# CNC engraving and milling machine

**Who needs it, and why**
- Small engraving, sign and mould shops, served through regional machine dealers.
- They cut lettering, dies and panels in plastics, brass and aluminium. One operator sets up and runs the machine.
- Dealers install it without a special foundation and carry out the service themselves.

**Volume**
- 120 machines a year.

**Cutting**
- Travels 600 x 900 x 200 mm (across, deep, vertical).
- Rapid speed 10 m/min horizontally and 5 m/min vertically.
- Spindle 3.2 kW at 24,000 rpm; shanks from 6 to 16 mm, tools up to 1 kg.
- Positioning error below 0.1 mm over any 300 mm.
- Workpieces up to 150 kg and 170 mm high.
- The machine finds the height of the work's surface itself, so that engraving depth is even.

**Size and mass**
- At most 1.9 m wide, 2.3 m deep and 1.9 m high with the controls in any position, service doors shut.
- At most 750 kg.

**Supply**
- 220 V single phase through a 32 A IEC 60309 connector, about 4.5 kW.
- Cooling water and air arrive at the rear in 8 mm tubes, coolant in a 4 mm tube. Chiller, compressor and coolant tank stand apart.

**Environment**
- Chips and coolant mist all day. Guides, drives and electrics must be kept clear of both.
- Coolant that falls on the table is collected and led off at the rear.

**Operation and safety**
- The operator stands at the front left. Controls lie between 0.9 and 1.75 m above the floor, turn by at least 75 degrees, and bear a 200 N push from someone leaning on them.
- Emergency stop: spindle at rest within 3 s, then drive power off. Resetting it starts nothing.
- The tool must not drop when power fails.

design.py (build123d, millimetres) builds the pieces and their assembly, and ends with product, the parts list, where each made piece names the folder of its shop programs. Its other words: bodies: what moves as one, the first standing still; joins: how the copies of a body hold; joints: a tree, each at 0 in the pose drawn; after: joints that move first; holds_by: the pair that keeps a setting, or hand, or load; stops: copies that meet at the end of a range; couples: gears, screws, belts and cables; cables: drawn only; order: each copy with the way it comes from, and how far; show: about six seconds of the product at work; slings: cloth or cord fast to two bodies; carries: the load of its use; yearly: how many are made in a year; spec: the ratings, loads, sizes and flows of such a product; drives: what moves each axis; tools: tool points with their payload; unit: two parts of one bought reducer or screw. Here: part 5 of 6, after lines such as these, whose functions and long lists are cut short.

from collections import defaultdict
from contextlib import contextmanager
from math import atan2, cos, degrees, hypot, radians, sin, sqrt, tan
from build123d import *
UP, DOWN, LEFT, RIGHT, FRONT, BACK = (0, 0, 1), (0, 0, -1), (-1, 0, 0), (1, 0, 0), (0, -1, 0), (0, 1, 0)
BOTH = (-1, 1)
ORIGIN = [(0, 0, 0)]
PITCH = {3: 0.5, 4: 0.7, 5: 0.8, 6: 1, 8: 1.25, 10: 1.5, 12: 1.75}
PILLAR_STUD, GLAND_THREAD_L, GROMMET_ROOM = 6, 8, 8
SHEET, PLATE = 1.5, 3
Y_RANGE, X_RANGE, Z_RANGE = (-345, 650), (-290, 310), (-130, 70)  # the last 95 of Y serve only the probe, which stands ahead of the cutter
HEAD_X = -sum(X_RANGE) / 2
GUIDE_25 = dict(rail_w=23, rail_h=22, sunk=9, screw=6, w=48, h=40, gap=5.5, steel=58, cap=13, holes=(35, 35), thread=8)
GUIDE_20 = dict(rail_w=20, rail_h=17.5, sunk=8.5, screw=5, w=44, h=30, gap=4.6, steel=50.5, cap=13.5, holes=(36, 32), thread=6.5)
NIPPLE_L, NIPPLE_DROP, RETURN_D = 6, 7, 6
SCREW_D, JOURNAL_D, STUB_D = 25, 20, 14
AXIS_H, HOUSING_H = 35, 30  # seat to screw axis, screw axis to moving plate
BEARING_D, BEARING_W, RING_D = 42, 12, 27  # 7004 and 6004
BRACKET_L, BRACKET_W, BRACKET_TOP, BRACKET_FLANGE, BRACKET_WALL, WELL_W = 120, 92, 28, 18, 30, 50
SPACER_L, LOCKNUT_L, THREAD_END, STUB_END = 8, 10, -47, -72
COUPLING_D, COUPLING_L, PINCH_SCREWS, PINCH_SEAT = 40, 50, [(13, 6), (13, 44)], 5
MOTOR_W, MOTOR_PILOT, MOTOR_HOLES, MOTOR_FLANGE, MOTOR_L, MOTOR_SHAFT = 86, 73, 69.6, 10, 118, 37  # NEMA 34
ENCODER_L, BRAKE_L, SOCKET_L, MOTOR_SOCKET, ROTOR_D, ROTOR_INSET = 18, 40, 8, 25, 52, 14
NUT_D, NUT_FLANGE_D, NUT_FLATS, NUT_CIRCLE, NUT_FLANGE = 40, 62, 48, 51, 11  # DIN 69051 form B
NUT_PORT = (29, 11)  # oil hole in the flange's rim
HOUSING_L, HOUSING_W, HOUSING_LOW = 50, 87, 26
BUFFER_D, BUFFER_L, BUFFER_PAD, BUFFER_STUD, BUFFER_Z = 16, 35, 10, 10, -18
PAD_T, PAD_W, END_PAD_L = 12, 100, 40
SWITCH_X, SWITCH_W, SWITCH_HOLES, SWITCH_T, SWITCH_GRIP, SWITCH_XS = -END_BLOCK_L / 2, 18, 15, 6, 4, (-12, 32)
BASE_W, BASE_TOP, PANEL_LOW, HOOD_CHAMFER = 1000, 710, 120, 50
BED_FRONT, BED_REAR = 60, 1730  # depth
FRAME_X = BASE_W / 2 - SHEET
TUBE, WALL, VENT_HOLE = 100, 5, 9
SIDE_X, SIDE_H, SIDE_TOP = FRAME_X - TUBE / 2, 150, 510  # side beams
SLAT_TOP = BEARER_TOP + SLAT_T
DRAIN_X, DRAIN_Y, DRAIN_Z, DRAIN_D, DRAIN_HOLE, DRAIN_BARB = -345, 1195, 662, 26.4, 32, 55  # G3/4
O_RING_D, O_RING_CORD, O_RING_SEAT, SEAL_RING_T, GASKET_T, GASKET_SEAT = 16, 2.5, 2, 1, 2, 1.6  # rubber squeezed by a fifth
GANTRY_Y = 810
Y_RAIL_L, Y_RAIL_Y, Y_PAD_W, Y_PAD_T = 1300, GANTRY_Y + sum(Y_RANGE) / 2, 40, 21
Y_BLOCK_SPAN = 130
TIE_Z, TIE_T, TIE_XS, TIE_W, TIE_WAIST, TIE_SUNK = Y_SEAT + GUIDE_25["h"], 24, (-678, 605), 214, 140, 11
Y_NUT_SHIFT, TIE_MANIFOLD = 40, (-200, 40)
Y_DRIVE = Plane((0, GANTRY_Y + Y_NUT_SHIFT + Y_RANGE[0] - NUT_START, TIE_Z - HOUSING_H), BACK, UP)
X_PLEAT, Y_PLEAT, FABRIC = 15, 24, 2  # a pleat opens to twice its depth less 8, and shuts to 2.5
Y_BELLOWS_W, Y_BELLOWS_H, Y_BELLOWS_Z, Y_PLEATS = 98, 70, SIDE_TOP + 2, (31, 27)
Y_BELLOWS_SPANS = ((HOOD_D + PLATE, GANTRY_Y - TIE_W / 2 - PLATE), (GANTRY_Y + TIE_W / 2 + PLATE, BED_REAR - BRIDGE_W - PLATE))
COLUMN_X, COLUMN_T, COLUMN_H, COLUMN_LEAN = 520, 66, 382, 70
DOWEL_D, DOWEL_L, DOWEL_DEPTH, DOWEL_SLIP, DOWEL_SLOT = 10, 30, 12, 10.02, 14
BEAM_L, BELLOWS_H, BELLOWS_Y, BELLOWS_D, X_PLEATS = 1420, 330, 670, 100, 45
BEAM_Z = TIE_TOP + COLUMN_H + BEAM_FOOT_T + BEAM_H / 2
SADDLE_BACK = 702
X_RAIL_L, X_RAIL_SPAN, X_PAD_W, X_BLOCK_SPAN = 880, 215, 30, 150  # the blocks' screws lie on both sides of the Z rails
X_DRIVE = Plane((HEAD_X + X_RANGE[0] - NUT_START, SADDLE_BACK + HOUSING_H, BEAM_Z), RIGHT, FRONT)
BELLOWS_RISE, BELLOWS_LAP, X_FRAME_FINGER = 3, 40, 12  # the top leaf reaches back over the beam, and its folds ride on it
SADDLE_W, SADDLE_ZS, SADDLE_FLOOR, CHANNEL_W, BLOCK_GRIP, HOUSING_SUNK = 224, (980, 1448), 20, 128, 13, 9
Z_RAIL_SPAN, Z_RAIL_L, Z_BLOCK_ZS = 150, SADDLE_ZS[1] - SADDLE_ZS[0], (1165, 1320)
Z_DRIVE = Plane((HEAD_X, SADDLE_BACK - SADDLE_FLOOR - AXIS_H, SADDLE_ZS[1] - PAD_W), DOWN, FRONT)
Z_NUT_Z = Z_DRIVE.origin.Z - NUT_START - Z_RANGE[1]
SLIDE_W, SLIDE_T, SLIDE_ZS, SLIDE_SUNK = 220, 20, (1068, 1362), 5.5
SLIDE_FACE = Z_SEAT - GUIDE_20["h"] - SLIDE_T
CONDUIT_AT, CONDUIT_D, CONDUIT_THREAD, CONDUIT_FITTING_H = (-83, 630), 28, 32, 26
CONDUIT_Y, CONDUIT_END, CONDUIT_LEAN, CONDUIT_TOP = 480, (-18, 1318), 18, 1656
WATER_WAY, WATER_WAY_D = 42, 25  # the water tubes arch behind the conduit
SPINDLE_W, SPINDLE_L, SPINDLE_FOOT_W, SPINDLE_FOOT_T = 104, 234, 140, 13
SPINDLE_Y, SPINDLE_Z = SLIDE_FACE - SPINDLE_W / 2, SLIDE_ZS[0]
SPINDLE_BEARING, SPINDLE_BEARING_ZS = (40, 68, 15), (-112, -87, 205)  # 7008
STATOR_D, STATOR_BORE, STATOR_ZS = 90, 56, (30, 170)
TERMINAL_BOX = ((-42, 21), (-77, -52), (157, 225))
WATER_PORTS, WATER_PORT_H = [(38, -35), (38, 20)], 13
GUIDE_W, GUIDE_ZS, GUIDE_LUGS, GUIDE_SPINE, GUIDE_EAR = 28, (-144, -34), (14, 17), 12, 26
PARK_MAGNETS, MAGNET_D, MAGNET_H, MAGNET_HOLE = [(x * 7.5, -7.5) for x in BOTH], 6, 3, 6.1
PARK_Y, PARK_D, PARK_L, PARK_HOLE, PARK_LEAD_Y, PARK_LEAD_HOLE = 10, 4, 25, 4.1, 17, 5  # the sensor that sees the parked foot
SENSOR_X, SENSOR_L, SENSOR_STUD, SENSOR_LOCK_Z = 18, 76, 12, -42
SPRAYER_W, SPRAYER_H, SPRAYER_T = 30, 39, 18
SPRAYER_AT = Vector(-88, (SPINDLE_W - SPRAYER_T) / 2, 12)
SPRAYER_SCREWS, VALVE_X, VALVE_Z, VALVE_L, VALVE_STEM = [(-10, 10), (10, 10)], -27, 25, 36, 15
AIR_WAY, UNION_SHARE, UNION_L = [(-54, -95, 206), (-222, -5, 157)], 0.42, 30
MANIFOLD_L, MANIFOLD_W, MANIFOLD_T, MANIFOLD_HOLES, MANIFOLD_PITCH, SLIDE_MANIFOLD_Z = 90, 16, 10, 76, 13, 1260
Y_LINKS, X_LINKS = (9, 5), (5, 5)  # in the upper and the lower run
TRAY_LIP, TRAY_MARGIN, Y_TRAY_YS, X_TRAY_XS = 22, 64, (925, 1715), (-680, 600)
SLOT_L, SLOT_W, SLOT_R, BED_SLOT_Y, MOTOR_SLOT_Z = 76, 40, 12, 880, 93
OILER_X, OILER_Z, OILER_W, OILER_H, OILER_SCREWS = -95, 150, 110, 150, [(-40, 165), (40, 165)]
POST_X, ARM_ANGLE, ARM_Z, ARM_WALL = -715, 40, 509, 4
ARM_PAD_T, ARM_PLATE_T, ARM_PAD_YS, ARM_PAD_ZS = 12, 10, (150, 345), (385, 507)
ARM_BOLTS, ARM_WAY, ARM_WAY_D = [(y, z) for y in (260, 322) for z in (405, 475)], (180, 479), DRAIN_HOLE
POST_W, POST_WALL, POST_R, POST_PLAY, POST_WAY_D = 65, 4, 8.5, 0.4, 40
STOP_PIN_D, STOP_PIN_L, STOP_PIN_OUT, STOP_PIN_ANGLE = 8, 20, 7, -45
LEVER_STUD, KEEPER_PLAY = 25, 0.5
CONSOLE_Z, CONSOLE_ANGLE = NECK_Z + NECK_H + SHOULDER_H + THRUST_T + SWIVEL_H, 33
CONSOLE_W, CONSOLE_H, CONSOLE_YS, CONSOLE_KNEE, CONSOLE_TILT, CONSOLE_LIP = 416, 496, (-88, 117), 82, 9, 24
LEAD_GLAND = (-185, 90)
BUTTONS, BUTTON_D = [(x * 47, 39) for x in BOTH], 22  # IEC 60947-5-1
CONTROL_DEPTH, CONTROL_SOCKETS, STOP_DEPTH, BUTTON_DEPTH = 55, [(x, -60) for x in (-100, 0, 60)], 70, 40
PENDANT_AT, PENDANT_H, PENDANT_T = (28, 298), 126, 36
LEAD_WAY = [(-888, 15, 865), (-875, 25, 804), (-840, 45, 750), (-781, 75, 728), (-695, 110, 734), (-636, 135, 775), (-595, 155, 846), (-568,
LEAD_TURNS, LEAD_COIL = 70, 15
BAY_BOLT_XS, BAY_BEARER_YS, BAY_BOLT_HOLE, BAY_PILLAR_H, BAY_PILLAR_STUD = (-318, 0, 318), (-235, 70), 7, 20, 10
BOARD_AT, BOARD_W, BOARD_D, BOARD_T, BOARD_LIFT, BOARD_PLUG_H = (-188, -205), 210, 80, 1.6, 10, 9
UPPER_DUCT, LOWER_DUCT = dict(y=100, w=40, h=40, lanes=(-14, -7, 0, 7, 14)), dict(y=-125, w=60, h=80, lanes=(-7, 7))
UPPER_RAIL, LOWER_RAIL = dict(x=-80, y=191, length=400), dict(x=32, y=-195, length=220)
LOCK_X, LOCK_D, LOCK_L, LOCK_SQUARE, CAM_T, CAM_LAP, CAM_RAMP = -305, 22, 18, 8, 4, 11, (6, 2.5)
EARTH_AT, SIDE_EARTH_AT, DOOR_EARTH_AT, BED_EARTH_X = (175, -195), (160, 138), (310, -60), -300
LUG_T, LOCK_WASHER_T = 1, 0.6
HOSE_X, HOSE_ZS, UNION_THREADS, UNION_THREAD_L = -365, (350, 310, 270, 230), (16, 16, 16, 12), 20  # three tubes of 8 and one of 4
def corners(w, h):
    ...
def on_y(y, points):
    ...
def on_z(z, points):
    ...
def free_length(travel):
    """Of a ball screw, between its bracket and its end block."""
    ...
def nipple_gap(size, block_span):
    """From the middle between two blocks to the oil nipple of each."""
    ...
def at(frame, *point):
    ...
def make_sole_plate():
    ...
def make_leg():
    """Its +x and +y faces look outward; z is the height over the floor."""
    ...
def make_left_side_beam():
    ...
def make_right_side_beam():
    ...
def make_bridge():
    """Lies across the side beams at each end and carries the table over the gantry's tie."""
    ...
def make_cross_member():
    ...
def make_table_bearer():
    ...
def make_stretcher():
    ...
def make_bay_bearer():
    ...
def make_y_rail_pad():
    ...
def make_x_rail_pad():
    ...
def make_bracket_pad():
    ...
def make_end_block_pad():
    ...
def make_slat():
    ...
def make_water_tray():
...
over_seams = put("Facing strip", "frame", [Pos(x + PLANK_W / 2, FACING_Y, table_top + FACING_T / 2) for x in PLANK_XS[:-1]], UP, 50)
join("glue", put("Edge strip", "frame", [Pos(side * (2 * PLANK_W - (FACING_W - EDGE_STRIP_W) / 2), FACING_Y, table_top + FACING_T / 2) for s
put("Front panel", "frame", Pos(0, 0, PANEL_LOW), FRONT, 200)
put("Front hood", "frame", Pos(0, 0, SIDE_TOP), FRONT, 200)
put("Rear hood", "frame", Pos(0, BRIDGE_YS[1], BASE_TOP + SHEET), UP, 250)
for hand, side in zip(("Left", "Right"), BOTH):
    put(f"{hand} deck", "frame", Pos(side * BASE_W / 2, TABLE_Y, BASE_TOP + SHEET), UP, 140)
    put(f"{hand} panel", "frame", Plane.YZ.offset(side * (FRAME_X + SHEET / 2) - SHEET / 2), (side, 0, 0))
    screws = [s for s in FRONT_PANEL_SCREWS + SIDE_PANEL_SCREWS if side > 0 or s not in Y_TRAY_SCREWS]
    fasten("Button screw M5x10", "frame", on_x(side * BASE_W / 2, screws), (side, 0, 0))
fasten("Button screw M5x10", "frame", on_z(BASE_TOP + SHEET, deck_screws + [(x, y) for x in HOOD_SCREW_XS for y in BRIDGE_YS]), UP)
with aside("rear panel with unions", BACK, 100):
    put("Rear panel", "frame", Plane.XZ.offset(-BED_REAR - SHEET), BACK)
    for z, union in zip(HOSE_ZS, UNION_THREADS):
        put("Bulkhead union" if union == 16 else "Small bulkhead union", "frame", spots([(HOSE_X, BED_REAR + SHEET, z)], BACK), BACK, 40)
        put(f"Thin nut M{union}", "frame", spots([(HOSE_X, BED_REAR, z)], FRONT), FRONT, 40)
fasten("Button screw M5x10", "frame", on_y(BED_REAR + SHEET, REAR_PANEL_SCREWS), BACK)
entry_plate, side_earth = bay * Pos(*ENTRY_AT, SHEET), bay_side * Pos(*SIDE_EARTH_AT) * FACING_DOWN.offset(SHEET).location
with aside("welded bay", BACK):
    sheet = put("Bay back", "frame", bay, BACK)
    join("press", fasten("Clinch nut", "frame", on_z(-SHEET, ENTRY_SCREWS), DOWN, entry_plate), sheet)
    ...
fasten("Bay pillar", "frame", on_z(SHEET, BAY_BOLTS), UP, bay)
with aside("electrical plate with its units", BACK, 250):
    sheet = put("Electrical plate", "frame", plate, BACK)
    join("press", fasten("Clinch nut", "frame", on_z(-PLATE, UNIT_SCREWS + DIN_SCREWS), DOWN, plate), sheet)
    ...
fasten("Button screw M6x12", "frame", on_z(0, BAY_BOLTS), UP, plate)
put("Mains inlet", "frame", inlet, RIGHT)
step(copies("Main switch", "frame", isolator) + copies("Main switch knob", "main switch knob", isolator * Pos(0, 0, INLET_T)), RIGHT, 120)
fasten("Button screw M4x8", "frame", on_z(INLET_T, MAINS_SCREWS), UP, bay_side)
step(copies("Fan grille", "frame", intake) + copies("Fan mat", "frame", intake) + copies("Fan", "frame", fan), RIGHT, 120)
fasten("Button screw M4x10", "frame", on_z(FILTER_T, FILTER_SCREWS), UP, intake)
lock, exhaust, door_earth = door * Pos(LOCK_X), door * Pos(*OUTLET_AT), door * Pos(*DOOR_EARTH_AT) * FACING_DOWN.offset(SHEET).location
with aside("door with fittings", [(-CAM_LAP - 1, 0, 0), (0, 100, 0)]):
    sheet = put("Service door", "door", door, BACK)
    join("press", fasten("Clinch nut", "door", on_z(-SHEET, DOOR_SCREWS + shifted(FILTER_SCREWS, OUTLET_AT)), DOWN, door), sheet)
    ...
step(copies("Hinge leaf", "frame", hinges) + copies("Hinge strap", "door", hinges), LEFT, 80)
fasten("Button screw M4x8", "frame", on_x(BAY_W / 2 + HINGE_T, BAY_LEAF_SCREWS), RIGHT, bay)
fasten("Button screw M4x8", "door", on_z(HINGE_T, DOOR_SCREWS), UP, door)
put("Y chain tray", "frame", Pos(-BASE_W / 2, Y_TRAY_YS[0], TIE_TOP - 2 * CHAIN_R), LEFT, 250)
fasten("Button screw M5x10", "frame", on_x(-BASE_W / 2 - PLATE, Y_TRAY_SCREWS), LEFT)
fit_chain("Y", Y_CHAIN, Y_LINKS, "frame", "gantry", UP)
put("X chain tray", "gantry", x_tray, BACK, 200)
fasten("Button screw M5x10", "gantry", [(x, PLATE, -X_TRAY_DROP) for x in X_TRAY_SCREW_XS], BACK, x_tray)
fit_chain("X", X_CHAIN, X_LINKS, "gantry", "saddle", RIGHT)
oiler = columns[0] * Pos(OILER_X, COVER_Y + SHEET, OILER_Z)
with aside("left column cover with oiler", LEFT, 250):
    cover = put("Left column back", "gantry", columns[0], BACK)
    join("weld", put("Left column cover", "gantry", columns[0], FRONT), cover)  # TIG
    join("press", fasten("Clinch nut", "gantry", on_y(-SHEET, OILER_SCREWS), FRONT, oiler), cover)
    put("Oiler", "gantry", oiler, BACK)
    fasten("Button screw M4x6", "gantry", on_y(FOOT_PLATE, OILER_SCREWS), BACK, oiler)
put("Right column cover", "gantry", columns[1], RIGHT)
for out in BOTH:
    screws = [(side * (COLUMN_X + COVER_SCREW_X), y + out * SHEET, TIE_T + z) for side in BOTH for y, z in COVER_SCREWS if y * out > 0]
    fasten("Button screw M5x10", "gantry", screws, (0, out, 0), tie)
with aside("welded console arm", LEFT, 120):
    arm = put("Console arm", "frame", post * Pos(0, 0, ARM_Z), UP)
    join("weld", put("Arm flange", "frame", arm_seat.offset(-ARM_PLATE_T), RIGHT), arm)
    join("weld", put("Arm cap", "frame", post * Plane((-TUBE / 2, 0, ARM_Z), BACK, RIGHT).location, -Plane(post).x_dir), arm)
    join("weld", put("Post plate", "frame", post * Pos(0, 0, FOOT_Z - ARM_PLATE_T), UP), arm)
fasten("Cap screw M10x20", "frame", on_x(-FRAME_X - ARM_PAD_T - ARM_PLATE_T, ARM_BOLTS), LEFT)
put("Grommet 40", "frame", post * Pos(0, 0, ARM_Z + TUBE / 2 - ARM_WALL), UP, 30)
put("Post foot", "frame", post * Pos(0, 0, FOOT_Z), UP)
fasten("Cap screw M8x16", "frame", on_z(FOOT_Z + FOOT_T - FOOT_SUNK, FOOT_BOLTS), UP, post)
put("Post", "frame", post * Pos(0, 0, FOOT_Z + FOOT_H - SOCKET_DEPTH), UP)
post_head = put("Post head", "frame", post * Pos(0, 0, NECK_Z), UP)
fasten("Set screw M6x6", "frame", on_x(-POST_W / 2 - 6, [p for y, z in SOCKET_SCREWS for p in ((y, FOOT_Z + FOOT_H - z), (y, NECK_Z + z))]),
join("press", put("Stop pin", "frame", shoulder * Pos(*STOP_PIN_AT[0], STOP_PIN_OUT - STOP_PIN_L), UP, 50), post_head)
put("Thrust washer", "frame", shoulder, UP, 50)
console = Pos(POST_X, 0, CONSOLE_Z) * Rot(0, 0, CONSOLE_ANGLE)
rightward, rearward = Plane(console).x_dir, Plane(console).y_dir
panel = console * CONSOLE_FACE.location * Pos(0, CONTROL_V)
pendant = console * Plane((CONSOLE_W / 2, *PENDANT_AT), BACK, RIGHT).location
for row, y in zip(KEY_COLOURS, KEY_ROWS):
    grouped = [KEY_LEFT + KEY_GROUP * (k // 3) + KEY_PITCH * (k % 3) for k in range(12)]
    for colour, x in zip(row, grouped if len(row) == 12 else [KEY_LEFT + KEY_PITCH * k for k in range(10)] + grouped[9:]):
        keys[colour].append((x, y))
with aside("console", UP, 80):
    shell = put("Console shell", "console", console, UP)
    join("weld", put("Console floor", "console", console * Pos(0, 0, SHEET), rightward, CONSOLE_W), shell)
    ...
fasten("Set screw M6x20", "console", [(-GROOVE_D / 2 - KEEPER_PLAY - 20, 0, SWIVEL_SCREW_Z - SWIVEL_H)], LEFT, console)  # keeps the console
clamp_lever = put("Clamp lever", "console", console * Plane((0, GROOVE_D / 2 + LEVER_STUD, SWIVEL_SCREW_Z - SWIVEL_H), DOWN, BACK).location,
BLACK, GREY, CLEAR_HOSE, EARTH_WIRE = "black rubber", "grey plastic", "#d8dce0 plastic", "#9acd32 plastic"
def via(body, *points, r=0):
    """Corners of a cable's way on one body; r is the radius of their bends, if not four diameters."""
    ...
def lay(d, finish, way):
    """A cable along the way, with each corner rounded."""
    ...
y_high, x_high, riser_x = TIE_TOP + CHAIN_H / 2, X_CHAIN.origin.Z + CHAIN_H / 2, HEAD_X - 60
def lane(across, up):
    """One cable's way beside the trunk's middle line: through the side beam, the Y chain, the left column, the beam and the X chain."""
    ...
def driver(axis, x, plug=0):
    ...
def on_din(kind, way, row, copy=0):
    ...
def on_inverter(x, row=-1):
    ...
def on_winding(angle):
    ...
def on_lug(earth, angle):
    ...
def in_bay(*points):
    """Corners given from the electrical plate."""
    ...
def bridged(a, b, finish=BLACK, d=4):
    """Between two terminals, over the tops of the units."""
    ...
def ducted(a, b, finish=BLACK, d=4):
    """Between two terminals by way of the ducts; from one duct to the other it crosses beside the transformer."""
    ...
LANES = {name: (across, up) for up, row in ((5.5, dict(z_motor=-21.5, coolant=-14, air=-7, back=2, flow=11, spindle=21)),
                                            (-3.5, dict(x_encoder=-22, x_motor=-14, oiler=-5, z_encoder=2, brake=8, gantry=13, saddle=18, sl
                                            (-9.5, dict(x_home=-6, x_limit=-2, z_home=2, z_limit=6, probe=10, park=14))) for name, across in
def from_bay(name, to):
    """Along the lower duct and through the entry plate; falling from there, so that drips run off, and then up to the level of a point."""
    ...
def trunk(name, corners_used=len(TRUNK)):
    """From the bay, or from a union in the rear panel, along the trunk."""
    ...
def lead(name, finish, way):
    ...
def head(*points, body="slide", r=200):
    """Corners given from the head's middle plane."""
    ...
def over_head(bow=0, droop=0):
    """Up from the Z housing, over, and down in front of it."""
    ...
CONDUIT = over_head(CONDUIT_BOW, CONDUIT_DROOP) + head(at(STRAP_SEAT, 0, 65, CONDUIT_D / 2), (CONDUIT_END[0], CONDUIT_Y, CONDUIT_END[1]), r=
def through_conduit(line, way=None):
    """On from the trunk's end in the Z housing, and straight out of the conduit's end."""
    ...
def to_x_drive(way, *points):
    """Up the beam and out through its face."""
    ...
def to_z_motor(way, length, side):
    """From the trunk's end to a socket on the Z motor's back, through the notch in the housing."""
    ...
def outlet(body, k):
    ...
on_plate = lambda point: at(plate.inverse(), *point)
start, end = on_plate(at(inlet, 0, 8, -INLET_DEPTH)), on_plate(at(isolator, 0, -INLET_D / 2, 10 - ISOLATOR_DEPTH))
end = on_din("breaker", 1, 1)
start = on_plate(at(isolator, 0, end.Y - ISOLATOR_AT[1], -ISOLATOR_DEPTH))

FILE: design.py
for k, end in enumerate((on_plate(on_lug(side_earth, 90)), *[driver(axis, -10, 2) for axis in "xyz"], on_winding(-110), on_din("supply", 3, -1), on_inverter(0)), 1):
    ducted(on_din("earth", k, 1), end, EARTH_WIRE)
bridged(on_din("earth", 6, -1), on_lug(Pos(*EARTH_AT), 180), EARTH_WIRE)
start, end = on_din("earth", 7, -1), on_lug(door_earth, -90)
slack = [(start.X, start.Y, 60), (DOOR_EARTH_AT[0], -235, 60), (DOOR_EARTH_AT[0], -235, 170)]
lay(4, EARTH_WIRE, in_bay(start, *slack) + via("door", end - (0, 25, 0), end))
end = on_lug(bed_earth, -90)
lead("bed", EARTH_WIRE, from_bay("bed", end)[:-2] + via("frame", end + (0, 0, 40), end))
end = on_lug(beam_earth, 180)
lead("gantry", EARTH_WIRE, to_x_drive(trunk("gantry", 5), end - (0, 25, 0), end))
way, end = trunk("saddle"), on_lug(saddle_earth, -90)
lead("saddle", EARTH_WIRE, way[:-1] + via("saddle", (way[-1][1].X, way[-1][1].Y, end.Z), end))

# Y motor, encoder and switches
for name, length in (("y_motor", MOTOR_SOCKET), ("y_encoder", MOTOR_L + ENCODER_L / 2)):
    socket = at(Y_DRIVE.location, -BRACKET_L - length, 0, -MOTOR_W / 2 - SOCKET_L)
    way = from_bay(name, socket)
    lead(name, BLACK, way[:-2] + via("frame", (socket.X, socket.Y, way[-2][1].Z), socket))
beside_switches = lambda drive, x: at(drive.location, x, (BRACKET_W + SWITCH_T) / 2, BUFFER_Z)
home_tail, limit_tail = SWITCH_X + SWITCH_XS[0], lambda travel: free_length(travel) - SWITCH_X - SWITCH_XS[0]
for name, x, beyond in (("y_home", home_tail, -90), ("y_limit", limit_tail(Y_RANGE), 45)):
    corner = beside_switches(Y_DRIVE, x + beyond)
    lead(name, GREY, from_bay(name, corner) + via("frame", corner, beside_switches(Y_DRIVE, x)))

# X motor, encoder and switches; the oiler
for name, length in (("x_motor", MOTOR_SOCKET), ("x_encoder", MOTOR_L + ENCODER_L / 2)):
    socket = at(X_DRIVE.location, -BRACKET_L - length, MOTOR_W / 2 + SOCKET_L, 0)
    lead(name, BLACK, to_x_drive(trunk(name, 5), Vector(socket.X, socket.Y, BEAM_Z + MOTOR_SLOT_Z), socket))
lead("x_home", GREY, to_x_drive(trunk("x_home", 5), *[beside_switches(X_DRIVE, home_tail - x) for x in (60, 0)]))
x, face = limit_tail(X_RANGE), 2 - AXIS_H - PAD_T
along_beam = [at(X_DRIVE.location, *point) for point in ((-150, 80, -25), (0, 80, face), (x + 20, 80, face))]
lead("x_limit", GREY, to_x_drive(trunk("x_limit", 5), *along_beam, beside_switches(X_DRIVE, x + 20), beside_switches(X_DRIVE, x)))
way, lid = trunk("oiler", 5), at(oiler, -20, 25, OILER_H)
riser = way[-1][1]
lead("oiler", BLACK, way + via("gantry", riser + (0, 0, 200), (riser.X, 902, 930), (riser.X, 902, 1000), (lid.X, lid.Y, 1000), lid))

# Z motor, brake, encoder and switches
lead("z_motor", BLACK, to_z_motor(trunk("z_motor"), MOTOR_SOCKET, 0))
lead("brake", BLACK, to_z_motor(trunk("brake"), MOTOR_L + BRAKE_L / 2, -8))
lead("z_encoder", BLACK, to_z_motor(trunk("z_encoder"), MOTOR_L + BRAKE_L + ENCODER_L / 2, 8))
x = limit_tail(Z_RANGE)
down_channel = [at(Z_DRIVE.location, x + 10, CHANNEL_W / 2 - 2, 2 - AXIS_H), beside_switches(Z_DRIVE, x + 10), beside_switches(Z_DRIVE, x)]
for name, ends in (("z_home", [beside_switches(Z_DRIVE, home_tail)]), ("z_limit", down_channel)):
    way = trunk(name)
    top = way[-1][1]
    lead(name, BLACK, way + via("saddle", (ends[0].X, top.Y, top.Z), (ends[0].X, ends[0].Y, top.Z), *ends))

# The conduit, with spindle power, earth, air, coolant, the probe's two leads and the slide's oil; the water tubes arch behind it
lay(CONDUIT_D, "black plastic", CONDUIT)
lead("spindle", BLACK, through_conduit("spindle") + head((-20, CONDUIT_Y, SPINDLE_Z + TERMINAL_BOX[2][1])))
for line, (x, y), side in zip(("flow", "back"), WATER_PORTS, BOTH):  # tube 8 x 6
    way, port = trunk(line), (x, SPINDLE_Y + y, SPINDLE_Z + SPINDLE_L + WATER_PORT_H)
    (_, top, _), (_, foot, _), *arch = way[-1], *[(body, p + (4 * side, WATER_WAY + 3 * side, 0), r) for body, p, r in over_head()]
    lay(8, "black plastic", way[:-1] + via("saddle", (top.X, top.Y, 1440), (foot.X, foot.Y, 1484)) + arch + head((x, port[1], 1370), port))
bond = on_lug(slide_earth, -90)
lead("slide", EARTH_WIRE, through_conduit("slide") + head((-76, 482, 1292), (-80, 565, 1200), r=30) + via("slide", bond - (6, 30, 0), bond))
valve = at(sprayer, -SPRAYER_W / 2 - VALVE_L, 0, VALVE_Z)
lay(8, CLEAR_HOSE, through_conduit("air") + via("slide", air_way[0], at(air_union, 0, 0, -UNION_L / 2), r=200))
lay(8, CLEAR_HOSE, via("slide", at(air_union, 0, 0, UNION_L / 2), air_way[1], (air_way[1].X - 4, valve.Y, valve.Z), valve, r=200))
feed = at(sprayer, 0, 0, SPRAYER_H + NIPPLE_L)
lay(4, GREY, through_conduit("coolant") + head((-58, 484, 1290), (SPRAYER_AT.X, feed.Y, 1215), r=30) + via("slide", feed))
sensor, park = at(probe, SENSOR_X, 0, GUIDE_ZS[1] + SENSOR_L), at(park_sensor, 0, 0, PARK_L)
to_park = [park + (0, PARK_LEAD_Y - PARK_Y, rise) for rise in (150, 45)] + [park + (0, 0, 15), park]
for j, (name, ends) in enumerate((("probe", [sensor + (32, 15, 25), sensor + (0, 0, 25), sensor]), ("park", [to_park[0] + (28, 10, 0), *to_park]))):
    w = 4 * j
    bow = [(-58, 470 - w, 1290 - w), (-108 - w, 480, 1290), (-64, 515, 1350 + w), (60 + w, 538, 1345 + w), (60 + w, 570, 1200), (60 + w, 575, 1000)]
    # The spare turns are tied up above the collet nut, where they can't reach the work
    spare = [(x, 602 + 3 * k, z) for k in (2 * j, 2 * j + 1) for x, z in ((78 - 3 * k, 884 + 3 * k), (12 + 3 * k, 884 + 3 * k), (20, 975), (64, 975))]
    lead(name, CLEAR_HOSE, through_conduit(name) + head(*bow, *spare, (66 + w, 520, 1000), (34 - w, 474, 1050), r=30) + via("slide", *ends))

# Oil: from the oiler to three manifolds, and from each to four blocks and a ball nut
manifold_end = lambda body, side: at(manifolds[body], side * MANIFOLD_L / 2, 0, MANIFOLD_T / 2)
pump, end, level = at(oiler, 40, 25, OILER_H), manifold_end("gantry", 1), TIE_Z - NIPPLE_DROP
gap_x = -COLUMN_X - 6
lay(4, CLEAR_HOSE, via("gantry", pump, pump + (0, 0, 25), (gap_x, pump.Y, pump.Z + 25), (gap_x, pump.Y, level), (gap_x, GANTRY_Y + 8, level),
                       (-380, GANTRY_Y + 8, level), end - (50, 0, 0), end))
for k, side, out in ((2, -1, 1), (1, -1, -1), (0, 1, -1), (-1, 1, 1)):
    start, y = outlet("gantry", k), GANTRY_Y - 7 + 2 * out
    lay(4, CLEAR_HOSE, via("gantry", start, (start.X, y, start.Z), (side * SIDE_X, y, level), (side * SIDE_X, GANTRY_Y + out * nipple_gap(GUIDE_25, Y_BLOCK_SPAN), level)))
start, y = outlet("gantry", -2), GANTRY_Y + Y_NUT_SHIFT - (HOUSING_L + NUT_FLANGE) / 2
lay(4, CLEAR_HOSE, via("gantry", start, (start.X, y, start.Z), (-NUT_PORT[0], y, Y_DRIVE.origin.Z + NUT_PORT[1])))
pump, way, end = at(oiler, -42, 25, OILER_H), lane(*LANES["x_encoder"]), manifold_end("saddle", -1)
entry, turn = way[7][1], way[9][1]
lay(4, CLEAR_HOSE, via("gantry", pump, pump + (0, 0, 60), (X_TRAY_XS[0] - 16, entry.Y, 1080), (X_TRAY_XS[0] - 16, entry.Y, entry.Z)) + way[7:9]
    + via("saddle", (end.X - 22, turn.Y, turn.Z), (end.X - 22, end.Y, end.Z), end))
nipple_y, gap = SADDLE_BACK + NIPPLE_DROP, nipple_gap(GUIDE_25, X_BLOCK_SPAN)
for k, side, rail in ((-2, -1, 1), (-1, 1, 1), (0, -1, -1), (1, 1, -1), (2, 0, 0)):
    start, z, x = outlet("saddle", k), BEAM_Z + rail * X_RAIL_SPAN / 2, side * (3 + rail * 2)
    down = via("saddle", start, start - (0, 15, 0)) + head((x, SADDLE_BACK + 24, start.Z), (x, nipple_y, start.Z - 26), body="saddle", r=0)
    round_nut = [(x, nipple_y, BEAM_Z + 72), (44 + x, nipple_y - 2, BEAM_Z + 50), (44 + x, nipple_y - 2, BEAM_Z - 50), (x, nipple_y, BEAM_Z - 72)] * (rail < 0)
    port = (-(HOUSING_L + NUT_FLANGE) / 2, X_DRIVE.origin.Y - NUT_PORT[1])
    ends = [(x, nipple_y, z), (side * gap, nipple_y, z)] if rail else [(x, nipple_y, BEAM_Z + 74), (*port, BEAM_Z + 56), (*port, BEAM_Z + NUT_PORT[0])]
    lay(4, CLEAR_HOSE, down + head(*round_nut, *ends, body="saddle", r=0))
start, end = manifold_end("saddle", 1), manifold_end("slide", -1)
way = via("saddle", start, start + (20, 0, 0), start + (20, -25, 50), start + (20, -25, 150), (riser_x - 10, start.Y - 25, start.Z + 150))
lay(4, GREY, through_conduit("oil", way) + head((-54, 466, 1292), (-75, 560, 1188), (end.X - HEAD_X - 4, 596, 1188)) + via("slide", end))
nipple_y, middle, gap = SLIDE_FACE + SLIDE_T + NIPPLE_DROP, sum(Z_BLOCK_ZS) / 2, nipple_gap(GUIDE_20, Z_BLOCK_ZS[1] - Z_BLOCK_ZS[0])
for k, side, out in ((2, 1, 1), (1, 1, -1), (0, -1, 1), (-1, -1, -1), (-2, -1, 0)):
    start, z, w = outlet("slide", k), middle + 6 + 5 * out, 4 * k
    x = start.X - HEAD_X
    bow = ([(x, 566 + w, 1352 + w), (40, 566 + w, 1358 + w), (126 + w, 570 + w, 1300), (118 + w, nipple_y, z)] if side > 0 else
           [(x, 566 + w, 1310), (-158 + w, 570, 1356 - w), (-172 + w, 600, 1310), (-135 + w, nipple_y, z)])
    ends = [(side * Z_RAIL_SPAN / 2, nipple_y, z), (side * Z_RAIL_SPAN / 2, nipple_y, middle + out * gap)]
    ends = ends if out else [(-58, nipple_y, z), (-NUT_PORT[0], Z_DRIVE.origin.Y - NUT_PORT[1], Z_NUT_Z + (HOUSING_L + NUT_FLANGE) / 2)]
    lay(4, CLEAR_HOSE, via("slide", start) + head((x, 566 + w, start.Z), r=0) + head(*bow) + head(*ends, r=0))

# The tray drains to the rear
lay(25, GREY, via("frame", (DRAIN_X, DRAIN_Y + DRAIN_BARB, DRAIN_Z), (DRAIN_X, BED_REAR + 30, DRAIN_Z)))

# Console: the control cable, the stop and reset buttons' own cables, and the handwheel's coiled lead
socket = lambda k, out=0: at(panel, *CONTROL_SOCKETS[k], -CONTROL_DEPTH - SOCKET_L - out)
button = lambda k, x=0, out=0: at(console, BUTTONS[k][0] + x, CONSOLE_YS[0] + BUTTON_DEPTH + out, BUTTONS[k][1])
for name, finish, (dx, dy), ends in (("controller", GREY, (0, 5), [at(console, 0, 60, 130), socket(1, 70), socket(1)]),
                                     ("stop", "yellow plastic", (3, -5), [at(stop, 0, 0, -STOP_DEPTH - 45), at(stop, 0, 0, -STOP_DEPTH)]),
                                     ("reset", GREY, (-4, -4), [button(0, 0, 30), button(0)])):
    x, y, z = POST_X + dx, ARM_WAY[0] + dy, ARM_WAY[1] + dx
    up_post = via("frame", (-FRAME_X - 20, y, z), (-FRAME_X - 50, y - 4, z), (x, dy, z), (x, dy, CONSOLE_Z - 30))
    lead(name, finish, from_bay(name, Vector(x, y, z)) + up_post + via("console", (x, dy, CONSOLE_Z + 55), *ends))
lay(5, GREY, via("console", button(1), button(1, 0, 75), socket(2, 35), socket(2)))
slack = Spline(*LEAD_WAY)
coil = [slack @ (k / (4 * LEAD_TURNS)) + (slack % (k / (4 * LEAD_TURNS))).cross(rearward).normalized().rotate(Axis((0, 0, 0), slack % (k / (4 * LEAD_TURNS))), 90 * k) * LEAD_COIL
        for k in range(4 * LEAD_TURNS + 1)]
lay(6, "#4a4d52 rubber", via("console", socket(0), socket(0, 40), at(console, *LEAD_GLAND, 90), at(console, *LEAD_GLAND, -95), *coil,
                            at(pendant, 25, -PENDANT_H / 2 - 150, PENDANT_T / 2), at(pendant, 15, -PENDANT_H / 2, PENDANT_T / 2), r=100))

def placed(piece, shape):
    return [place * shape for place in places[piece]]


if __name__ == "__main__":
    assembly = Compound(children=[
        *placed("Sole plate", make_sole_plate()),  # Sole plate
        *placed("Leg", make_leg()),  # Leg
        *placed("Stretcher", make_stretcher()),  # Stretcher
        *placed("Bay bearer", make_bay_bearer()),  # Bay bearer
        *placed("Left side beam", make_left_side_beam()),  # Left side beam
        *placed("Right side beam", make_right_side_beam()),  # Right side beam
        *placed("Cross member", make_cross_member()),  # Cross member
        *placed("Bridge", make_bridge()),  # Bridge
        *placed("Y rail pad", make_y_rail_pad()),  # Y rail pad
        *placed("Bracket pad", make_bracket_pad()),  # Bracket pad
        *placed("End block pad", make_end_block_pad()),  # End block pad
        *placed("Table bearer", make_table_bearer()),  # Table bearer
        *placed("Arm pad", make_arm_pad()),  # Arm pad
        *placed("Slot grommet", make_edge_grommet(SLOT_L, SLOT_W, SLOT_R, WALL)),  # Slot grommet
        *placed("Grommet 32", make_grommet(DRAIN_HOLE, WALL)),  # Grommet 32
        *placed("Sleeved grommet", make_grommet(ARM_WAY_D, WALL, TUBE + ARM_PAD_T + ARM_PLATE_T - WALL + 2)),  # Sleeved grommet
        *placed("Toothed washer", make_ring(5.3, 10, (0, LOCK_WASHER_T))),  # Toothed washer
        *placed("Earth lug", make_ring(5.3, 16, (0, LUG_T))),  # Earth lug
        *placed("Button screw M5x10", make_button_screw(5, 10)),  # Button screw M5x10
        *placed("Y rail", make_rail(GUIDE_25, Y_RAIL_L)),  # Y rail
        *placed("Cap screw M6x25", make_cap_screw(6, 25)),  # Cap screw M6x25
        *placed("Rail plug", make_rail_plug()),  # Rail plug
        *placed("Guide block 25", make_guide_block(GUIDE_25)),  # Guide block 25
        *placed("End seals 25", make_block_seals(GUIDE_25)),  # End seals 25
        *placed("Motor bracket", make_motor_bracket()),  # Motor bracket
        *placed("Fixed bearing outer ring", make_outer_ring()),  # Fixed bearing outer ring
        *placed("Fixed bearing inner ring", make_ring(JOURNAL_D, RING_D, (0, BEARING_W))),  # Fixed bearing inner ring
        *placed("Bearing cap", make_bearing_cap()),  # Bearing cap
        *placed("Cap screw M4x16", make_cap_screw(4, 16)),  # Cap screw M4x16
        *placed("Y ball screw", make_ball_screw(Y_RANGE)),  # Y ball screw
        *placed("Y ball nut", make_ball_nut(85)),  # Y ball nut
        *placed("Nut housing", make_nut_housing()),  # Nut housing
        *placed("Cap screw M6x20", make_cap_screw(6, 20)),  # Cap screw M6x20
        *placed("Buffer", make_buffer()),  # Buffer
        *placed("Buffer pad", make_buffer_pad()),  # Buffer pad
        *placed("Switch dog", make_switch_dog()),  # Switch dog
        *placed("Button screw M4x8", make_button_screw(4, 8)),  # Button screw M4x8
        *placed("Bearing spacer", make_bearing_spacer()),  # Bearing spacer
        *placed("Locknut", make_locknut()),  # Locknut
        *placed("Coupling", make_coupling()),  # Coupling
        *placed("Motor rotor", make_motor_rotor()),  # Motor rotor
        *placed("Motor", make_axis_motor()),  # Motor
        *placed("Encoder", make_motor_end(ENCODER_L)),  # Encoder
        *placed("Cap screw M5x16", make_cap_screw(5, 16)),  # Cap screw M5x16
        *placed("Floating bearing outer ring", make_outer_ring()),  # Floating bearing outer ring
        *placed("Floating bearing inner ring", make_ring(JOURNAL_D, RING_D, (0, BEARING_W))),  # Floating bearing inner ring
        *placed("End block", make_end_block()),  # End block
        *placed("Home switch", make_home_switch()),  # Home switch
        *placed("Limit switch", make_home_switch()),  # Limit switch
        *placed("Button screw M3x10", make_button_screw(3, 10)),  # Button screw M3x10
        *placed("Cap screw M8x50", make_cap_screw(8, 50)),  # Cap screw M8x50
        *placed("Tie", make_tie()),  # Tie
        *placed("Cap screw M8x25", make_cap_screw(8, 25)),  # Cap screw M8x25
        *placed("Left column", make_left_column()),  # Left column
        *placed("Dowel", make_dowel(DOWEL_D, DOWEL_L)),  # Dowel
        *placed("Right column", make_right_column()),  # Right column
        *placed("Cap screw M12x45", make_cap_screw(12, 45)),  # Cap screw M12x45
        *placed("Beam", make_beam()),  # Beam
        *placed("Left beam foot", make_left_beam_foot()),  # Left beam foot
        *placed("Beam cap", make_beam_cap()),  # Beam cap
        *placed("Right beam foot", make_right_beam_foot()),  # Right beam foot
        *placed("X rail pad", make_x_rail_pad()),  # X rail pad
        *placed("Cap screw M12x40", make_cap_screw(12, 40)),  # Cap screw M12x40
        *placed("X rail", make_rail(GUIDE_25, X_RAIL_L)),  # X rail
        *placed("X ball screw", make_ball_screw(X_RANGE)),  # X ball screw
        *placed("X ball nut", make_ball_nut(85)),  # X ball nut
        *placed("Saddle", make_saddle()),  # Saddle
        *placed("Left X bellows", make_bellows(BELLOWS_H, BELLOWS_D, X_BELLOWS_LS[0], X_PLEATS, X_PLEAT, BELLOWS_LAP)),  # Left X bellows
        *placed("X bellows frame", make_x_bellows_frame()),  # X bellows frame
        *placed("Beam end cover", make_beam_end_cover()),  # Beam end cover
        *placed("Right X bellows", make_bellows(BELLOWS_H, BELLOWS_D, X_BELLOWS_LS[1], X_PLEATS, X_PLEAT, BELLOWS_LAP)),  # Right X bellows
        *placed("Z rail", make_rail(GUIDE_20, Z_RAIL_L)),  # Z rail
        *placed("Cap screw M5x20", make_cap_screw(5, 20)),  # Cap screw M5x20
        *placed("Guide block 20", make_guide_block(GUIDE_20)),  # Guide block 20
        *placed("End seals 20", make_block_seals(GUIDE_20)),  # End seals 20
        *placed("Z ball screw", make_ball_screw(Z_RANGE)),  # Z ball screw
        *placed("Z ball nut", make_ball_nut(51)),  # Z ball nut
        *placed("Z motor rotor", make_motor_rotor()),  # Z motor rotor
        *placed("Z motor", make_axis_motor()),  # Z motor
        *placed("Z brake", make_motor_end(BRAKE_L)),  # Z brake
        *placed("Z brake plug", make_screw_plug(13)),  # Z brake plug
        *placed("Z encoder", make_motor_end(ENCODER_L)),  # Z encoder
        *placed("Z slide", make_z_slide()),  # Z slide
        *placed("Spindle body", make_spindle_body()),  # Spindle body
        *placed("Spindle stator", make_ring(STATOR_BORE, STATOR_D, STATOR_ZS)),  # Spindle stator
        *placed("Spindle nose", make_spindle_nose()),  # Spindle nose
        *placed("Spindle spacer", make_spindle_spacer()),  # Spindle spacer
        *placed("Spindle cap", make_spindle_cap()),  # Spindle cap
        *placed("Terminal box", make_terminal_box()),  # Terminal box
        *placed("Rating plate", make_rating_plate()),  # Rating plate
        *placed("Spindle plug", make_screw_plug(9)),  # Spindle plug
        *placed("Spindle bearing", make_outer_ring(*SPINDLE_BEARING)),  # Spindle bearing
        *placed("Spindle rotor", make_spindle_rotor()),  # Spindle rotor
        *placed("Collet", make_collet()),  # Collet
        *placed("Collet nut", make_collet_nut()),  # Collet nut
        *placed("Cutter", make_cutter()),  # Cutter
        *placed("Probe clamp", make_probe_clamp()),  # Probe clamp
        *placed("Cap screw M4x20", make_cap_screw(4, 20)),  # Cap screw M4x20
        *placed("Probe guide", make_probe_guide()),  # Probe guide
        *placed("Magnet", make_magnet()),  # Magnet
        *placed("Park sensor", make_park_sensor()),  # Park sensor
        *placed("Probe sensor", make_probe_sensor()),  # Probe sensor
        *placed("Cap screw M4x12", make_cap_screw(4, 12)),  # Cap screw M4x12
        *placed("Probe rod", make_probe_rod()),  # Probe rod
        *placed("Probe collar", make_probe_collar()),  # Probe collar
        *placed("Set screw M5x5", make_set_screw(5, 5)),  # Set screw M5x5
        *placed("Probe foot", make_probe_foot()),  # Probe foot
        *placed("Cap screw M6x16", make_cap_screw(6, 16)),  # Cap screw M6x16
        *placed("Sprayer", make_sprayer()),  # Sprayer
        *placed("Valve lever", make_valve_lever()),  # Valve lever
        *placed("Valve collet", make_ring(8, 14, (0, 5))),  # Valve collet
        *placed("Jointed hose", make_jointed_hose()),  # Jointed hose
        *placed("Nozzle tip", make_nozzle_tip()),  # Nozzle tip
        *placed("Cap screw M4x25", make_cap_screw(4, 25)),  # Cap screw M4x25
        *placed("Tube union", make_tube_union()),  # Tube union
        *placed("Conduit bracket", make_conduit_bracket()),  # Conduit bracket
        *placed("Cap screw M5x12", make_cap_screw(5, 12)),  # Cap screw M5x12
        *placed("Conduit clamp", make_conduit_clamp()),  # Conduit clamp
        *placed("Cap screw M4x8", make_cap_screw(4, 8)),  # Cap screw M4x8
        *placed("Chain arm", make_chain_arm()),  # Chain arm
        *placed("Clinch nut", make_clinch_nut()),  # Clinch nut
        *placed("Oil manifold", make_oil_manifold()),  # Oil manifold
        *placed("Z housing", make_z_housing()),  # Z housing
        *placed("Conduit fitting", make_gland(CONDUIT_THREAD, 36, CONDUIT_D - 2, CONDUIT_FITTING_H)),  # Conduit fitting
        *placed("Conduit nut", make_nut(CONDUIT_THREAD, 38, 5)),  # Conduit nut
        *placed("Grommet 25", make_grommet(WATER_WAY_D, SHEET)),  # Grommet 25
        *placed("Front Y bellows", make_bellows(Y_BELLOWS_W, Y_BELLOWS_H, Y_BELLOWS_SPANS[0][1] - Y_BELLOWS_SPANS[0][0], Y_PLEATS[0], Y_PLEAT)),  # Front Y bellows
        *placed("Y bellows frame", make_y_bellows_frame()),  # Y bellows frame
        *placed("Rear Y bellows", make_bellows(Y_BELLOWS_W, Y_BELLOWS_H, Y_BELLOWS_SPANS[1][1] - Y_BELLOWS_SPANS[1][0], Y_PLEATS[1], Y_PLEAT)),  # Rear Y bellows
        *placed("Electrical plate", make_electrical_plate()),  # Electrical plate
        *placed("Inverter", make_inverter()),  # Inverter
        *placed("Motor driver", make_motor_driver()),  # Motor driver
        *placed("Transformer", make_transformer()),  # Transformer
        *placed("Braking resistor", make_braking_resistor()),  # Braking resistor
        *placed("Wire duct", make_wire_duct(UPPER_DUCT)),  # Wire duct
        *placed("Cable duct", make_wire_duct(LOWER_DUCT)),  # Cable duct
        *placed("DIN rail", make_din_rail(UPPER_RAIL)),  # DIN rail
        *placed("Terminal rail", make_din_rail(LOWER_RAIL)),  # Terminal rail
        *placed("Breaker", make_din_unit("breaker")),  # Breaker
        *placed("Fuse holder", make_din_unit("fuses")),  # Fuse holder
        *placed("Contactor", make_din_unit("contactor")),  # Contactor
        *placed("Safety relay", make_din_unit("safety")),  # Safety relay
        *placed("Control supply", make_din_unit("supply")),  # Control supply
        *placed("Driver fuse holder", make_din_unit("driver_fuses")),  # Driver fuse holder
        *placed("Terminal block", make_din_unit("terminals")),  # Terminal block
        *placed("Earth terminals", make_din_unit("earth")),  # Earth terminals
        *placed("Button screw M5x12", make_button_screw(5, 12)),  # Button screw M5x12
        *placed("Nylon insert nut", make_nylon_insert_nut()),  # Nylon insert nut
        *placed("Board pillar", make_pillar(3, 5.5, BOARD_LIFT)),  # Board pillar
        *placed("Interface board", make_interface_board()),  # Interface board
        *placed("Button screw M3x6", make_button_screw(3, 6)),  # Button screw M3x6
        *placed("Slat", make_slat()),  # Slat
        *placed("Deck pillar", make_pillar(5, 10, BASE_TOP - SLAT_TOP)),  # Deck pillar
        *placed("Water tray", make_water_tray()),  # Water tray
        *placed("Tray end", make_tray_end()),  # Tray end
        *placed("Drain strainer", make_drain_strainer()),  # Drain strainer
        *placed("Drain gasket", make_ring(27, 34, (0, GASKET_T))),  # Drain gasket
        *placed("Drain elbow", make_drain_elbow()),  # Drain elbow
        *placed("O ring", make_o_ring()),  # O ring
        *placed("Table plank", make_table_plank()),  # Table plank
        *placed("Sealing ring", make_ring(8.2, 13.8, (0, SEAL_RING_T))),  # Sealing ring
        *placed("Table screw", make_cap_screw(8, 25)),  # Table screw
        *placed("Drilled strip", make_drilled_strip()),  # Drilled strip
        *placed("Facing strip", make_facing_strip()),  # Facing strip
        *placed("Edge strip", make_edge_strip()),  # Edge strip
        *placed("Front panel", make_front_panel()),  # Front panel
        *placed("Front hood", make_front_hood()),  # Front hood
        *placed("Rear hood", make_rear_hood()),  # Rear hood
        *placed("Left deck", make_left_deck()),  # Left deck
        *placed("Left panel", make_left_panel()),  # Left panel
        *placed("Right deck", make_right_deck()),  # Right deck
        *placed("Right panel", make_right_panel()),  # Right panel
        *placed("Rear panel", make_rear_panel()),  # Rear panel
        *placed("Mains inlet", make_mains_inlet()),  # Mains inlet
        *placed("Main switch", make_main_switch()),  # Main switch
        *placed("Main switch knob", make_main_switch_knob()),  # Main switch knob
        *placed("Bulkhead union", make_bulkhead_union(16, 8)),  # Bulkhead union
        *placed("Thin nut M16", make_nut(16, 24, 8)),  # Thin nut M16
        *placed("Small bulkhead union", make_bulkhead_union(12, 4)),  # Small bulkhead union
        *placed("Thin nut M12", make_nut(12, 18, 6)),  # Thin nut M12
        *placed("Bay back", make_bay_back()),  # Bay back
        *placed("Bay frame", make_bay_frame()),  # Bay frame
        *placed("Entry plate", make_entry_plate()),  # Entry plate
        *placed("Bay pillar", make_pillar(6, 13, BAY_PILLAR_H, BAY_PILLAR_STUD)),  # Bay pillar
        *placed("Button screw M6x12", make_button_screw(6, 12)),  # Button screw M6x12
        *placed("Fan grille", make_filter_grille()),  # Fan grille
        *placed("Fan mat", make_filter_mat()),  # Fan mat
        *placed("Fan", make_fan()),  # Fan
        *placed("Button screw M4x10", make_button_screw(4, 10)),  # Button screw M4x10
        *placed("Service door", make_service_door()),  # Service door
        *placed("Door seal", make_door_seal()),  # Door seal
        *placed("Outlet grille", make_filter_grille()),  # Outlet grille
        *placed("Outlet mat", make_filter_mat()),  # Outlet mat
        *placed("Door lock", make_door_lock()),  # Door lock
        *placed("Lock insert", make_lock_insert()),  # Lock insert
        *placed("Lock nut", make_nut(LOCK_D, 27, 5)),  # Lock nut
        *placed("Lock cam", make_lock_cam()),  # Lock cam
        *placed("Hinge leaf", make_hinge_leaf()),  # Hinge leaf
        *placed("Hinge strap", make_hinge_strap()),  # Hinge strap
        *placed("Y chain tray", make_y_chain_tray()),  # Y chain tray
        *placed("Y drag chain", make_drag_chain(Y_LINKS)),  # Y drag chain
        *placed("Chain bracket", make_chain_bracket()),  # Chain bracket
        *placed("X chain tray", make_x_chain_tray()),  # X chain tray
        *placed("X drag chain", make_drag_chain(X_LINKS)),  # X drag chain
        *placed("Left column back", make_left_column_back()),  # Left column back
        *placed("Left column cover", make_left_column_cover()),  # Left column cover
        *placed("Oiler", make_oiler()),  # Oiler
        *placed("Button screw M4x6", make_button_screw(4, 6)),  # Button screw M4x6
        *placed("Right column cover", make_right_column_cover()),  # Right column cover
        *placed("Console arm", make_console_arm()),  # Console arm
        *placed("Arm flange", make_arm_flange()),  # Arm flange
        *placed("Arm cap", make_arm_cap()),  # Arm cap
        *placed("Post plate", make_post_plate()),  # Post plate
        *placed("Cap screw M10x20", make_cap_screw(10, 20)),  # Cap screw M10x20
        *placed("Grommet 40", make_grommet(POST_WAY_D, ARM_WALL)),  # Grommet 40
        *placed("Post foot", make_post_foot()),  # Post foot
        *placed("Cap screw M8x16", make_cap_screw(8, 16)),  # Cap screw M8x16
        *placed("Post", make_post()),  # Post
        *placed("Post head", make_post_head()),  # Post head
        *placed("Set screw M6x6", make_set_screw(6, 6)),  # Set screw M6x6
        *placed("Stop pin", make_dowel(STOP_PIN_D, STOP_PIN_L)),  # Stop pin
        *placed("Thrust washer", make_thrust_washer()),  # Thrust washer
        *placed("Console shell", make_console_shell()),  # Console shell
        *placed("Console floor", make_console_floor()),  # Console floor
        *placed("Console side", make_console_side()),  # Console side

        *placed("Swivel ring", make_swivel_ring()),  # Swivel ring
        *placed("Cable clamp", make_cable_clamp()),  # Cable clamp
        *placed("Lead gland", make_gland(12, 15, 6.5, 22)),  # Lead gland
        *placed("Push switch", make_push_switch()),  # Push switch
        *placed("Push button", make_push_button()),  # Push button
        *placed("Switch nut", make_nut(BUTTON_D, 27, 5)),  # Switch nut
        *placed("Controller", make_controller()),  # Controller
        *placed("Screen", make_screen()),  # Screen
        *placed("White key", make_key()),  # White key
        *placed("Blue key", make_key()),  # Blue key
        *placed("Green key", make_key()),  # Green key
        *placed("Red key", make_key()),  # Red key
        *placed("Stop switch", make_stop_switch()),  # Stop switch
        *placed("Stop button", make_stop_button()),  # Stop button
        *placed("Console back", make_console_back()),  # Console back
        *placed("Handwheel", make_handwheel()),  # Handwheel
        *placed("Set screw M6x20", make_set_screw(6, 20)),  # Set screw M6x20
        *placed("Clamp lever", make_clamp_lever()),  # Clamp lever
    ])


# ---------------------------------------------------------------- Parts list
def made(material, finish, *names):
    return {name: {"folder": name.lower().replace(" ", "_"), "material": material, "finish": finish} for name in names}


def bought(what, material, finish, grams, *threads):
    return {"bought": what, "material": material, "finish": finish, "grams": grams, **({"threads": [t for group in threads for t in group]} if threads else {})}


def thread(male, d, pitch, starts, way, length):
    return [{"male": male, "d": d, "pitch": pitch, "from": list(p), "to": list(Vector(p) + Vector(way) * length)} for p in starts]


def pillar(m, height, grams, stud=PILLAR_STUD):
    return bought(f"hexagon spacer M{m} x {height}, male-female", "brass", "nickel", grams,
                  thread(True, m, PITCH[m], ORIGIN, DOWN, stud), thread(False, m, PITCH[m], [(0, 0, height)], DOWN, 2 * m))


def guide_block(what, size, grams):
    return bought(what, "steel", "steel", grams, thread(False, size["screw"], PITCH[size["screw"]], on_z(size["h"], corners(*size["holes"])), DOWN, size["thread"]))


def ball_screw(axis, lead, travel, grams, nut_grams):
    far = far_bearing_at(travel) + BEARING_W - 1
    what = f"ball screw SFU25{lead:02} C7, 25 x {lead}, {far + LOCKNUT_L + 3 - STUB_END:.0f} long, with nut and machined ends"
    return {f"{axis} ball screw": bought(what, "steel", "steel", grams, thread(True, JOURNAL_D, 1, [(0, 0, THREAD_END)], UP, 16),
                                         thread(True, JOURNAL_D, 1, [(0, 0, far)], UP, LOCKNUT_L + 3)),
            f"{axis} ball nut": bought(what, "steel", "steel", nut_grams)}


WHITE, GREEN, FRAME_BLACK = "#dfe3e3 paint", "#55b51e paint", "black paint"
RAIL_25, RAIL_20 = "profile rail guide size 25, HGR25 with HGH25CA blocks", "profile rail guide size 20, HGR20 with HGH20CA blocks"
MOTOR = "closed-loop stepper motor NEMA 34, 8.5 N m, 6 A, with 1000-line encoder"
Z_MOTOR = MOTOR + " and 24 V power-off brake 4 N m"
SPINDLE = "water-cooled spindle motor 3.2 kW 220 V 24000 rpm, ER32"
SPRAYER = "mist sprayer with air valve and jointed nozzle"
CONTROLLER = "three-axis CNC controller 24 V 30 W, with screen and keypad"
STOP = "emergency stop button 22 mm, 40 mm mushroom, latching, 2 NC 250 V 6 A"
ISOLATOR = "rotary main switch, 2-pole 230 V 32 A, lockable"
BUTTON = "push button 22 mm, 1 NO 250 V 5 A"
BUFFER = "stop bolt 16 x 35 with M6 stud and a polyurethane pad 10, 90 Shore A"
AXIS_SWITCH = "flat inductive switch 24 V NPN NC, 4 mm, short lead with M8 plug"
FILTER_FAN, OUTLET_FILTER = "filter fan 204 x 204 IP54, 24 V 8 W, 105 m3/h, blowing in", "outlet filter 204 x 204 IP54"
DOOR_LOCK, DOOR_HINGE = "quarter-turn cam lock M22 x 1.5 IP65, double-bit key", "screw-on corner hinge 50, opens 110 degrees"
FIXED_BEARING = "angular contact ball bearing 7004, 20 x 42 x 12, matched pair"
SCREW_STANDARDS = {"Cap": ("ISO4762", "blackened steel"), "Button": ("ISO7380", "zinc steel"), "Set": ("ISO4026", "blackened steel")}
LEADS = dict(x=10, y=10, z=5)
MOTOR_RUNNING, MOTOR_HOLDING, MOTOR_RPM, SCREW_EFFICIENCY = 3, 8.5, 1000, 0.9


def slide_drive(axis, by):
    newtons = lambda torque: round(radians(360) * torque * SCREW_EFFICIENCY * 1000 / LEADS[axis], -2)
    return {"joint": axis, "by": by, "rated": newtons(MOTOR_RUNNING), "peak": newtons(MOTOR_HOLDING), "speed": round(MOTOR_RPM * LEADS[axis] / 60), "brake": axis == "z"}


product = {
    "name": "CNC engraving and milling machine",
    "yearly": 120,
    "pieces": {
        **made("mild steel S235", FRAME_BLACK, "Sole plate", "Leg", "Stretcher", "Bay bearer", "Left side beam", "Right side beam", "Cross member", "Bridge",
               "Table bearer", "Y rail pad", "X rail pad", "Bracket pad", "End block pad", "Arm pad", "Slat", "Tie", "Beam", "Left beam foot", "Right beam foot",
               "Beam cap", "Console arm", "Arm flange", "Arm cap", "Post plate"),
        **made("steel DC01", FRAME_BLACK, "Beam end cover", "X bellows frame", "Y bellows frame", "Y chain tray", "X chain tray", "Chain arm", "Conduit bracket"),
        **made("steel DC01", GREEN, "Front panel", "Left panel", "Right panel", "Rear panel", "Bay back", "Bay frame", "Service door"),
        **made("steel DC01", WHITE, "Front hood", "Rear hood", "Left deck", "Right deck", "Left column cover", "Left column back", "Right column cover",
               "Z housing", "Console shell", "Console floor", "Console side", "Console back"),
        **made("galvanised steel DX51D", "zinc steel", "Electrical plate"),
        **made("cast iron", FRAME_BLACK, "Left column", "Right column"),
        **made("aluminium 6061-T6", FRAME_BLACK, "Saddle", "Z slide", "Motor bracket", "End block"),
        **made("aluminium 6061-T6", "aluminium", "Nut housing", "Probe guide", "Probe clamp"),
        **made("aluminium 6061-T6", "#cfd0cb paint", "Post foot", "Post head", "Swivel ring"),
        **made("aluminium 6063-T6", "#c4c6c4 paint", "Post"),
        **made("aluminium 6063-T6", "aluminium", "Table plank"),
        **made("PVC", "#8d98a3 plastic", "Facing strip", "Drilled strip", "Edge strip"),
        **made("steel C45", "blackened steel", "Bearing cap", "Bearing spacer", "Probe foot"),
        **made("stainless steel 304", "stainless steel", "Water tray", "Tray end"),
        **made("stainless steel 303", "stainless steel", "Probe rod", "Probe collar"),
        **made("acetal (POM)", "grey plastic", "Thrust washer"),
        **made("FR4", "green plastic", "Interface board"),
        **made("galvanised steel DX51D", "zinc steel", "Switch dog"),
        **{name: {"bought": f"{standard} {name.split()[-1]}", "finish": finish}
           for kind, (standard, finish) in SCREW_STANDARDS.items() for name in places if name.startswith(f"{kind} screw")},
        "Dowel": {"bought": f"ISO2338 {DOWEL_D}x{DOWEL_L}"},
        "Stop pin": {"bought": f"ISO2338 {STOP_PIN_D}x{STOP_PIN_L}"},
        "Clinch nut": {"bought": "CLINCH M4"},
        "Table screw": {"bought": "ISO4762 M8x25", "material": "stainless steel 304", "finish": "stainless steel"},
        "Sealing ring": bought("sealing ring DIN 7603 A, 8 x 14 x 1", "aluminium", "aluminium", 0.3),
        "O ring": {"bought": f"ORING {O_RING_D - 2 * O_RING_CORD:g}x{O_RING_CORD}", "material": "rubber NBR"},
        "Drain gasket": bought("flat gasket 27 x 34 x 2", "rubber NBR", BLACK, 1),
        "Nylon insert nut": {"bought": "ISO7040 M5"},
        **{f"Thin nut M{m}": {"bought": f"ISO4035 M{m}x1.5"} for m in (12, 16)},
        "Lead gland": {"bought": "GLAND M12"},
        "Magnet": {"bought": f"MAGNET {MAGNET_D}x{MAGNET_H}"},
        "Conduit fitting": bought("conduit gland M32 x 1.5", "PA6", "black plastic", 20, thread(True, CONDUIT_THREAD, 1.5, ORIGIN, DOWN, GLAND_THREAD_L)),
        "Conduit nut": bought("gland locknut M32 x 1.5", "PA6", "black plastic", 4, thread(False, CONDUIT_THREAD, 1.5, ORIGIN, UP, 5)),
        "Mains inlet": bought("mains inlet plug IEC 60309, 2P+E 230 V 32 A", "PA6 V0", "#1f5fc4 plastic", 140),
        "Main switch": bought(ISOLATOR, "PA6 V0", "#d8a520 plastic", 210),
        "Main switch knob": bought(ISOLATOR, "PA6 V0", "#d3303f plastic", 30),
        "Cable clamp": bought("cable clamp 22", "PA6", "black plastic", 3),
        "Bulkhead union": bought("push-in bulkhead union M16 x 1.5 for tube 8", "brass", "nickel", 35, thread(True, 16, 1.5, ORIGIN, DOWN, UNION_THREAD_L)),
        "Small bulkhead union": bought("push-in bulkhead union M12 x 1.5 for tube 4", "brass", "nickel", 25, thread(True, 12, 1.5, ORIGIN, DOWN, UNION_THREAD_L)),
        "Tube union": bought("straight push-in union for tube 8", "PBT-GF30", "black plastic", 6),
        "Conduit clamp": bought("ribbed saddle clamp for conduit 28", "PA6", "black plastic", 4),
        "Clamp lever": bought("adjustable clamp lever 45, M6 x 25 with brass tip", "zinc", "black paint", 40, thread(True, 6, 1, ORIGIN, DOWN, LEVER_STUD)),
        **{f"Grommet {d}": bought(f"grommet {d}", "rubber", BLACK, d // 10) for d in (WATER_WAY_D, DRAIN_HOLE, POST_WAY_D)},
        "Sleeved grommet": bought("grommet 32 with a long sleeve", "rubber", BLACK, 28),
        "Slot grommet": bought("edge grommet for a slot 76 x 40", "rubber", BLACK, 8),
        "Entry plate": bought("membrane cable gland plate IP65, 24 ways", "TPE", "grey plastic", 95),
        "Bay pillar": pillar(6, BAY_PILLAR_H, 24, BAY_PILLAR_STUD),
        "Door seal": bought("self-adhesive EPDM foam seal 10 x 4", "foam", BLACK, 15),
        "Door lock": bought(DOOR_LOCK, "zinc", "chrome", 35, thread(True, LOCK_D, 1.5, ORIGIN, DOWN, LOCK_L)),
        "Lock insert": bought(DOOR_LOCK, "zinc", "chrome", 18, thread(False, 6, 1, [(0, 0, -LOCK_L - CAM_T)], UP, 14)),
        "Lock nut": bought("panel nut M22 x 1.5", "steel", "zinc steel", 10, thread(False, LOCK_D, 1.5, ORIGIN, UP, 5)),
        "Lock cam": bought("cranked cam for a quarter-turn lock, square 8", "steel", "zinc steel", 32),
        "Hinge leaf": bought(DOOR_HINGE, "zinc", "black paint", 65),
        "Hinge strap": bought(DOOR_HINGE, "zinc", "black paint", 42),
        "Deck pillar": pillar(5, BASE_TOP - SLAT_TOP, 10),
        "Board pillar": pillar(3, BOARD_LIFT, 2),
        "Drain strainer": bought("tank strainer G3/4", "stainless steel 304", "stainless steel", 35, thread(True, DRAIN_D, 1.814, ORIGIN, DOWN, 12)),
        "Drain elbow": bought("hose elbow G3/4 x 20", "PP", "black plastic", 25, thread(False, DRAIN_D, 1.814, ORIGIN, DOWN, 14)),
        "Y rail": bought(RAIL_25, "steel", "steel", 4175),
        "X rail": bought(RAIL_25, "steel", "steel", 2820),
        "Z rail": bought(RAIL_20, "steel", "steel", 1030),
        "Guide block 25": guide_block(RAIL_25, GUIDE_25, 465),
        "Guide block 20": guide_block(RAIL_20, GUIDE_20, 265),
        "End seals 25": bought(RAIL_25, "acetal (POM)", "#1f9d55 plastic", 45),
        "End seals 20": bought(RAIL_20, "acetal (POM)", "#1f9d55 plastic", 35),
        "Rail plug": bought("bolt hole cap C6", "PP", "#19c98a plastic", 0.3),
        **ball_screw("Y", LEADS["y"], Y_RANGE, 4240, 600),
        **ball_screw("X", LEADS["x"], X_RANGE, 2800, 600),
        **ball_screw("Z", LEADS["z"], Z_RANGE, 1400, 390),
        "Fixed bearing outer ring": bought(FIXED_BEARING, "steel", "steel", 46),
        "Fixed bearing inner ring": bought(FIXED_BEARING, "steel", "steel", 22),
        "Floating bearing outer ring": {"bought": "BEARING 6004"},
        "Floating bearing inner ring": {"bought": "BEARING 6004"},
        "Locknut": bought("precision locknut M20 x 1", "steel", "blackened steel", 36, thread(False, JOURNAL_D, 1, ORIGIN, UP, LOCKNUT_L)),
        "Coupling": bought("clamping jaw coupling D40 L50, 14 x 14, 17 N m", "aluminium", "aluminium", 135, thread(False, 5, PITCH[5], on_y(0, PINCH_SCREWS), FRONT, 13)),
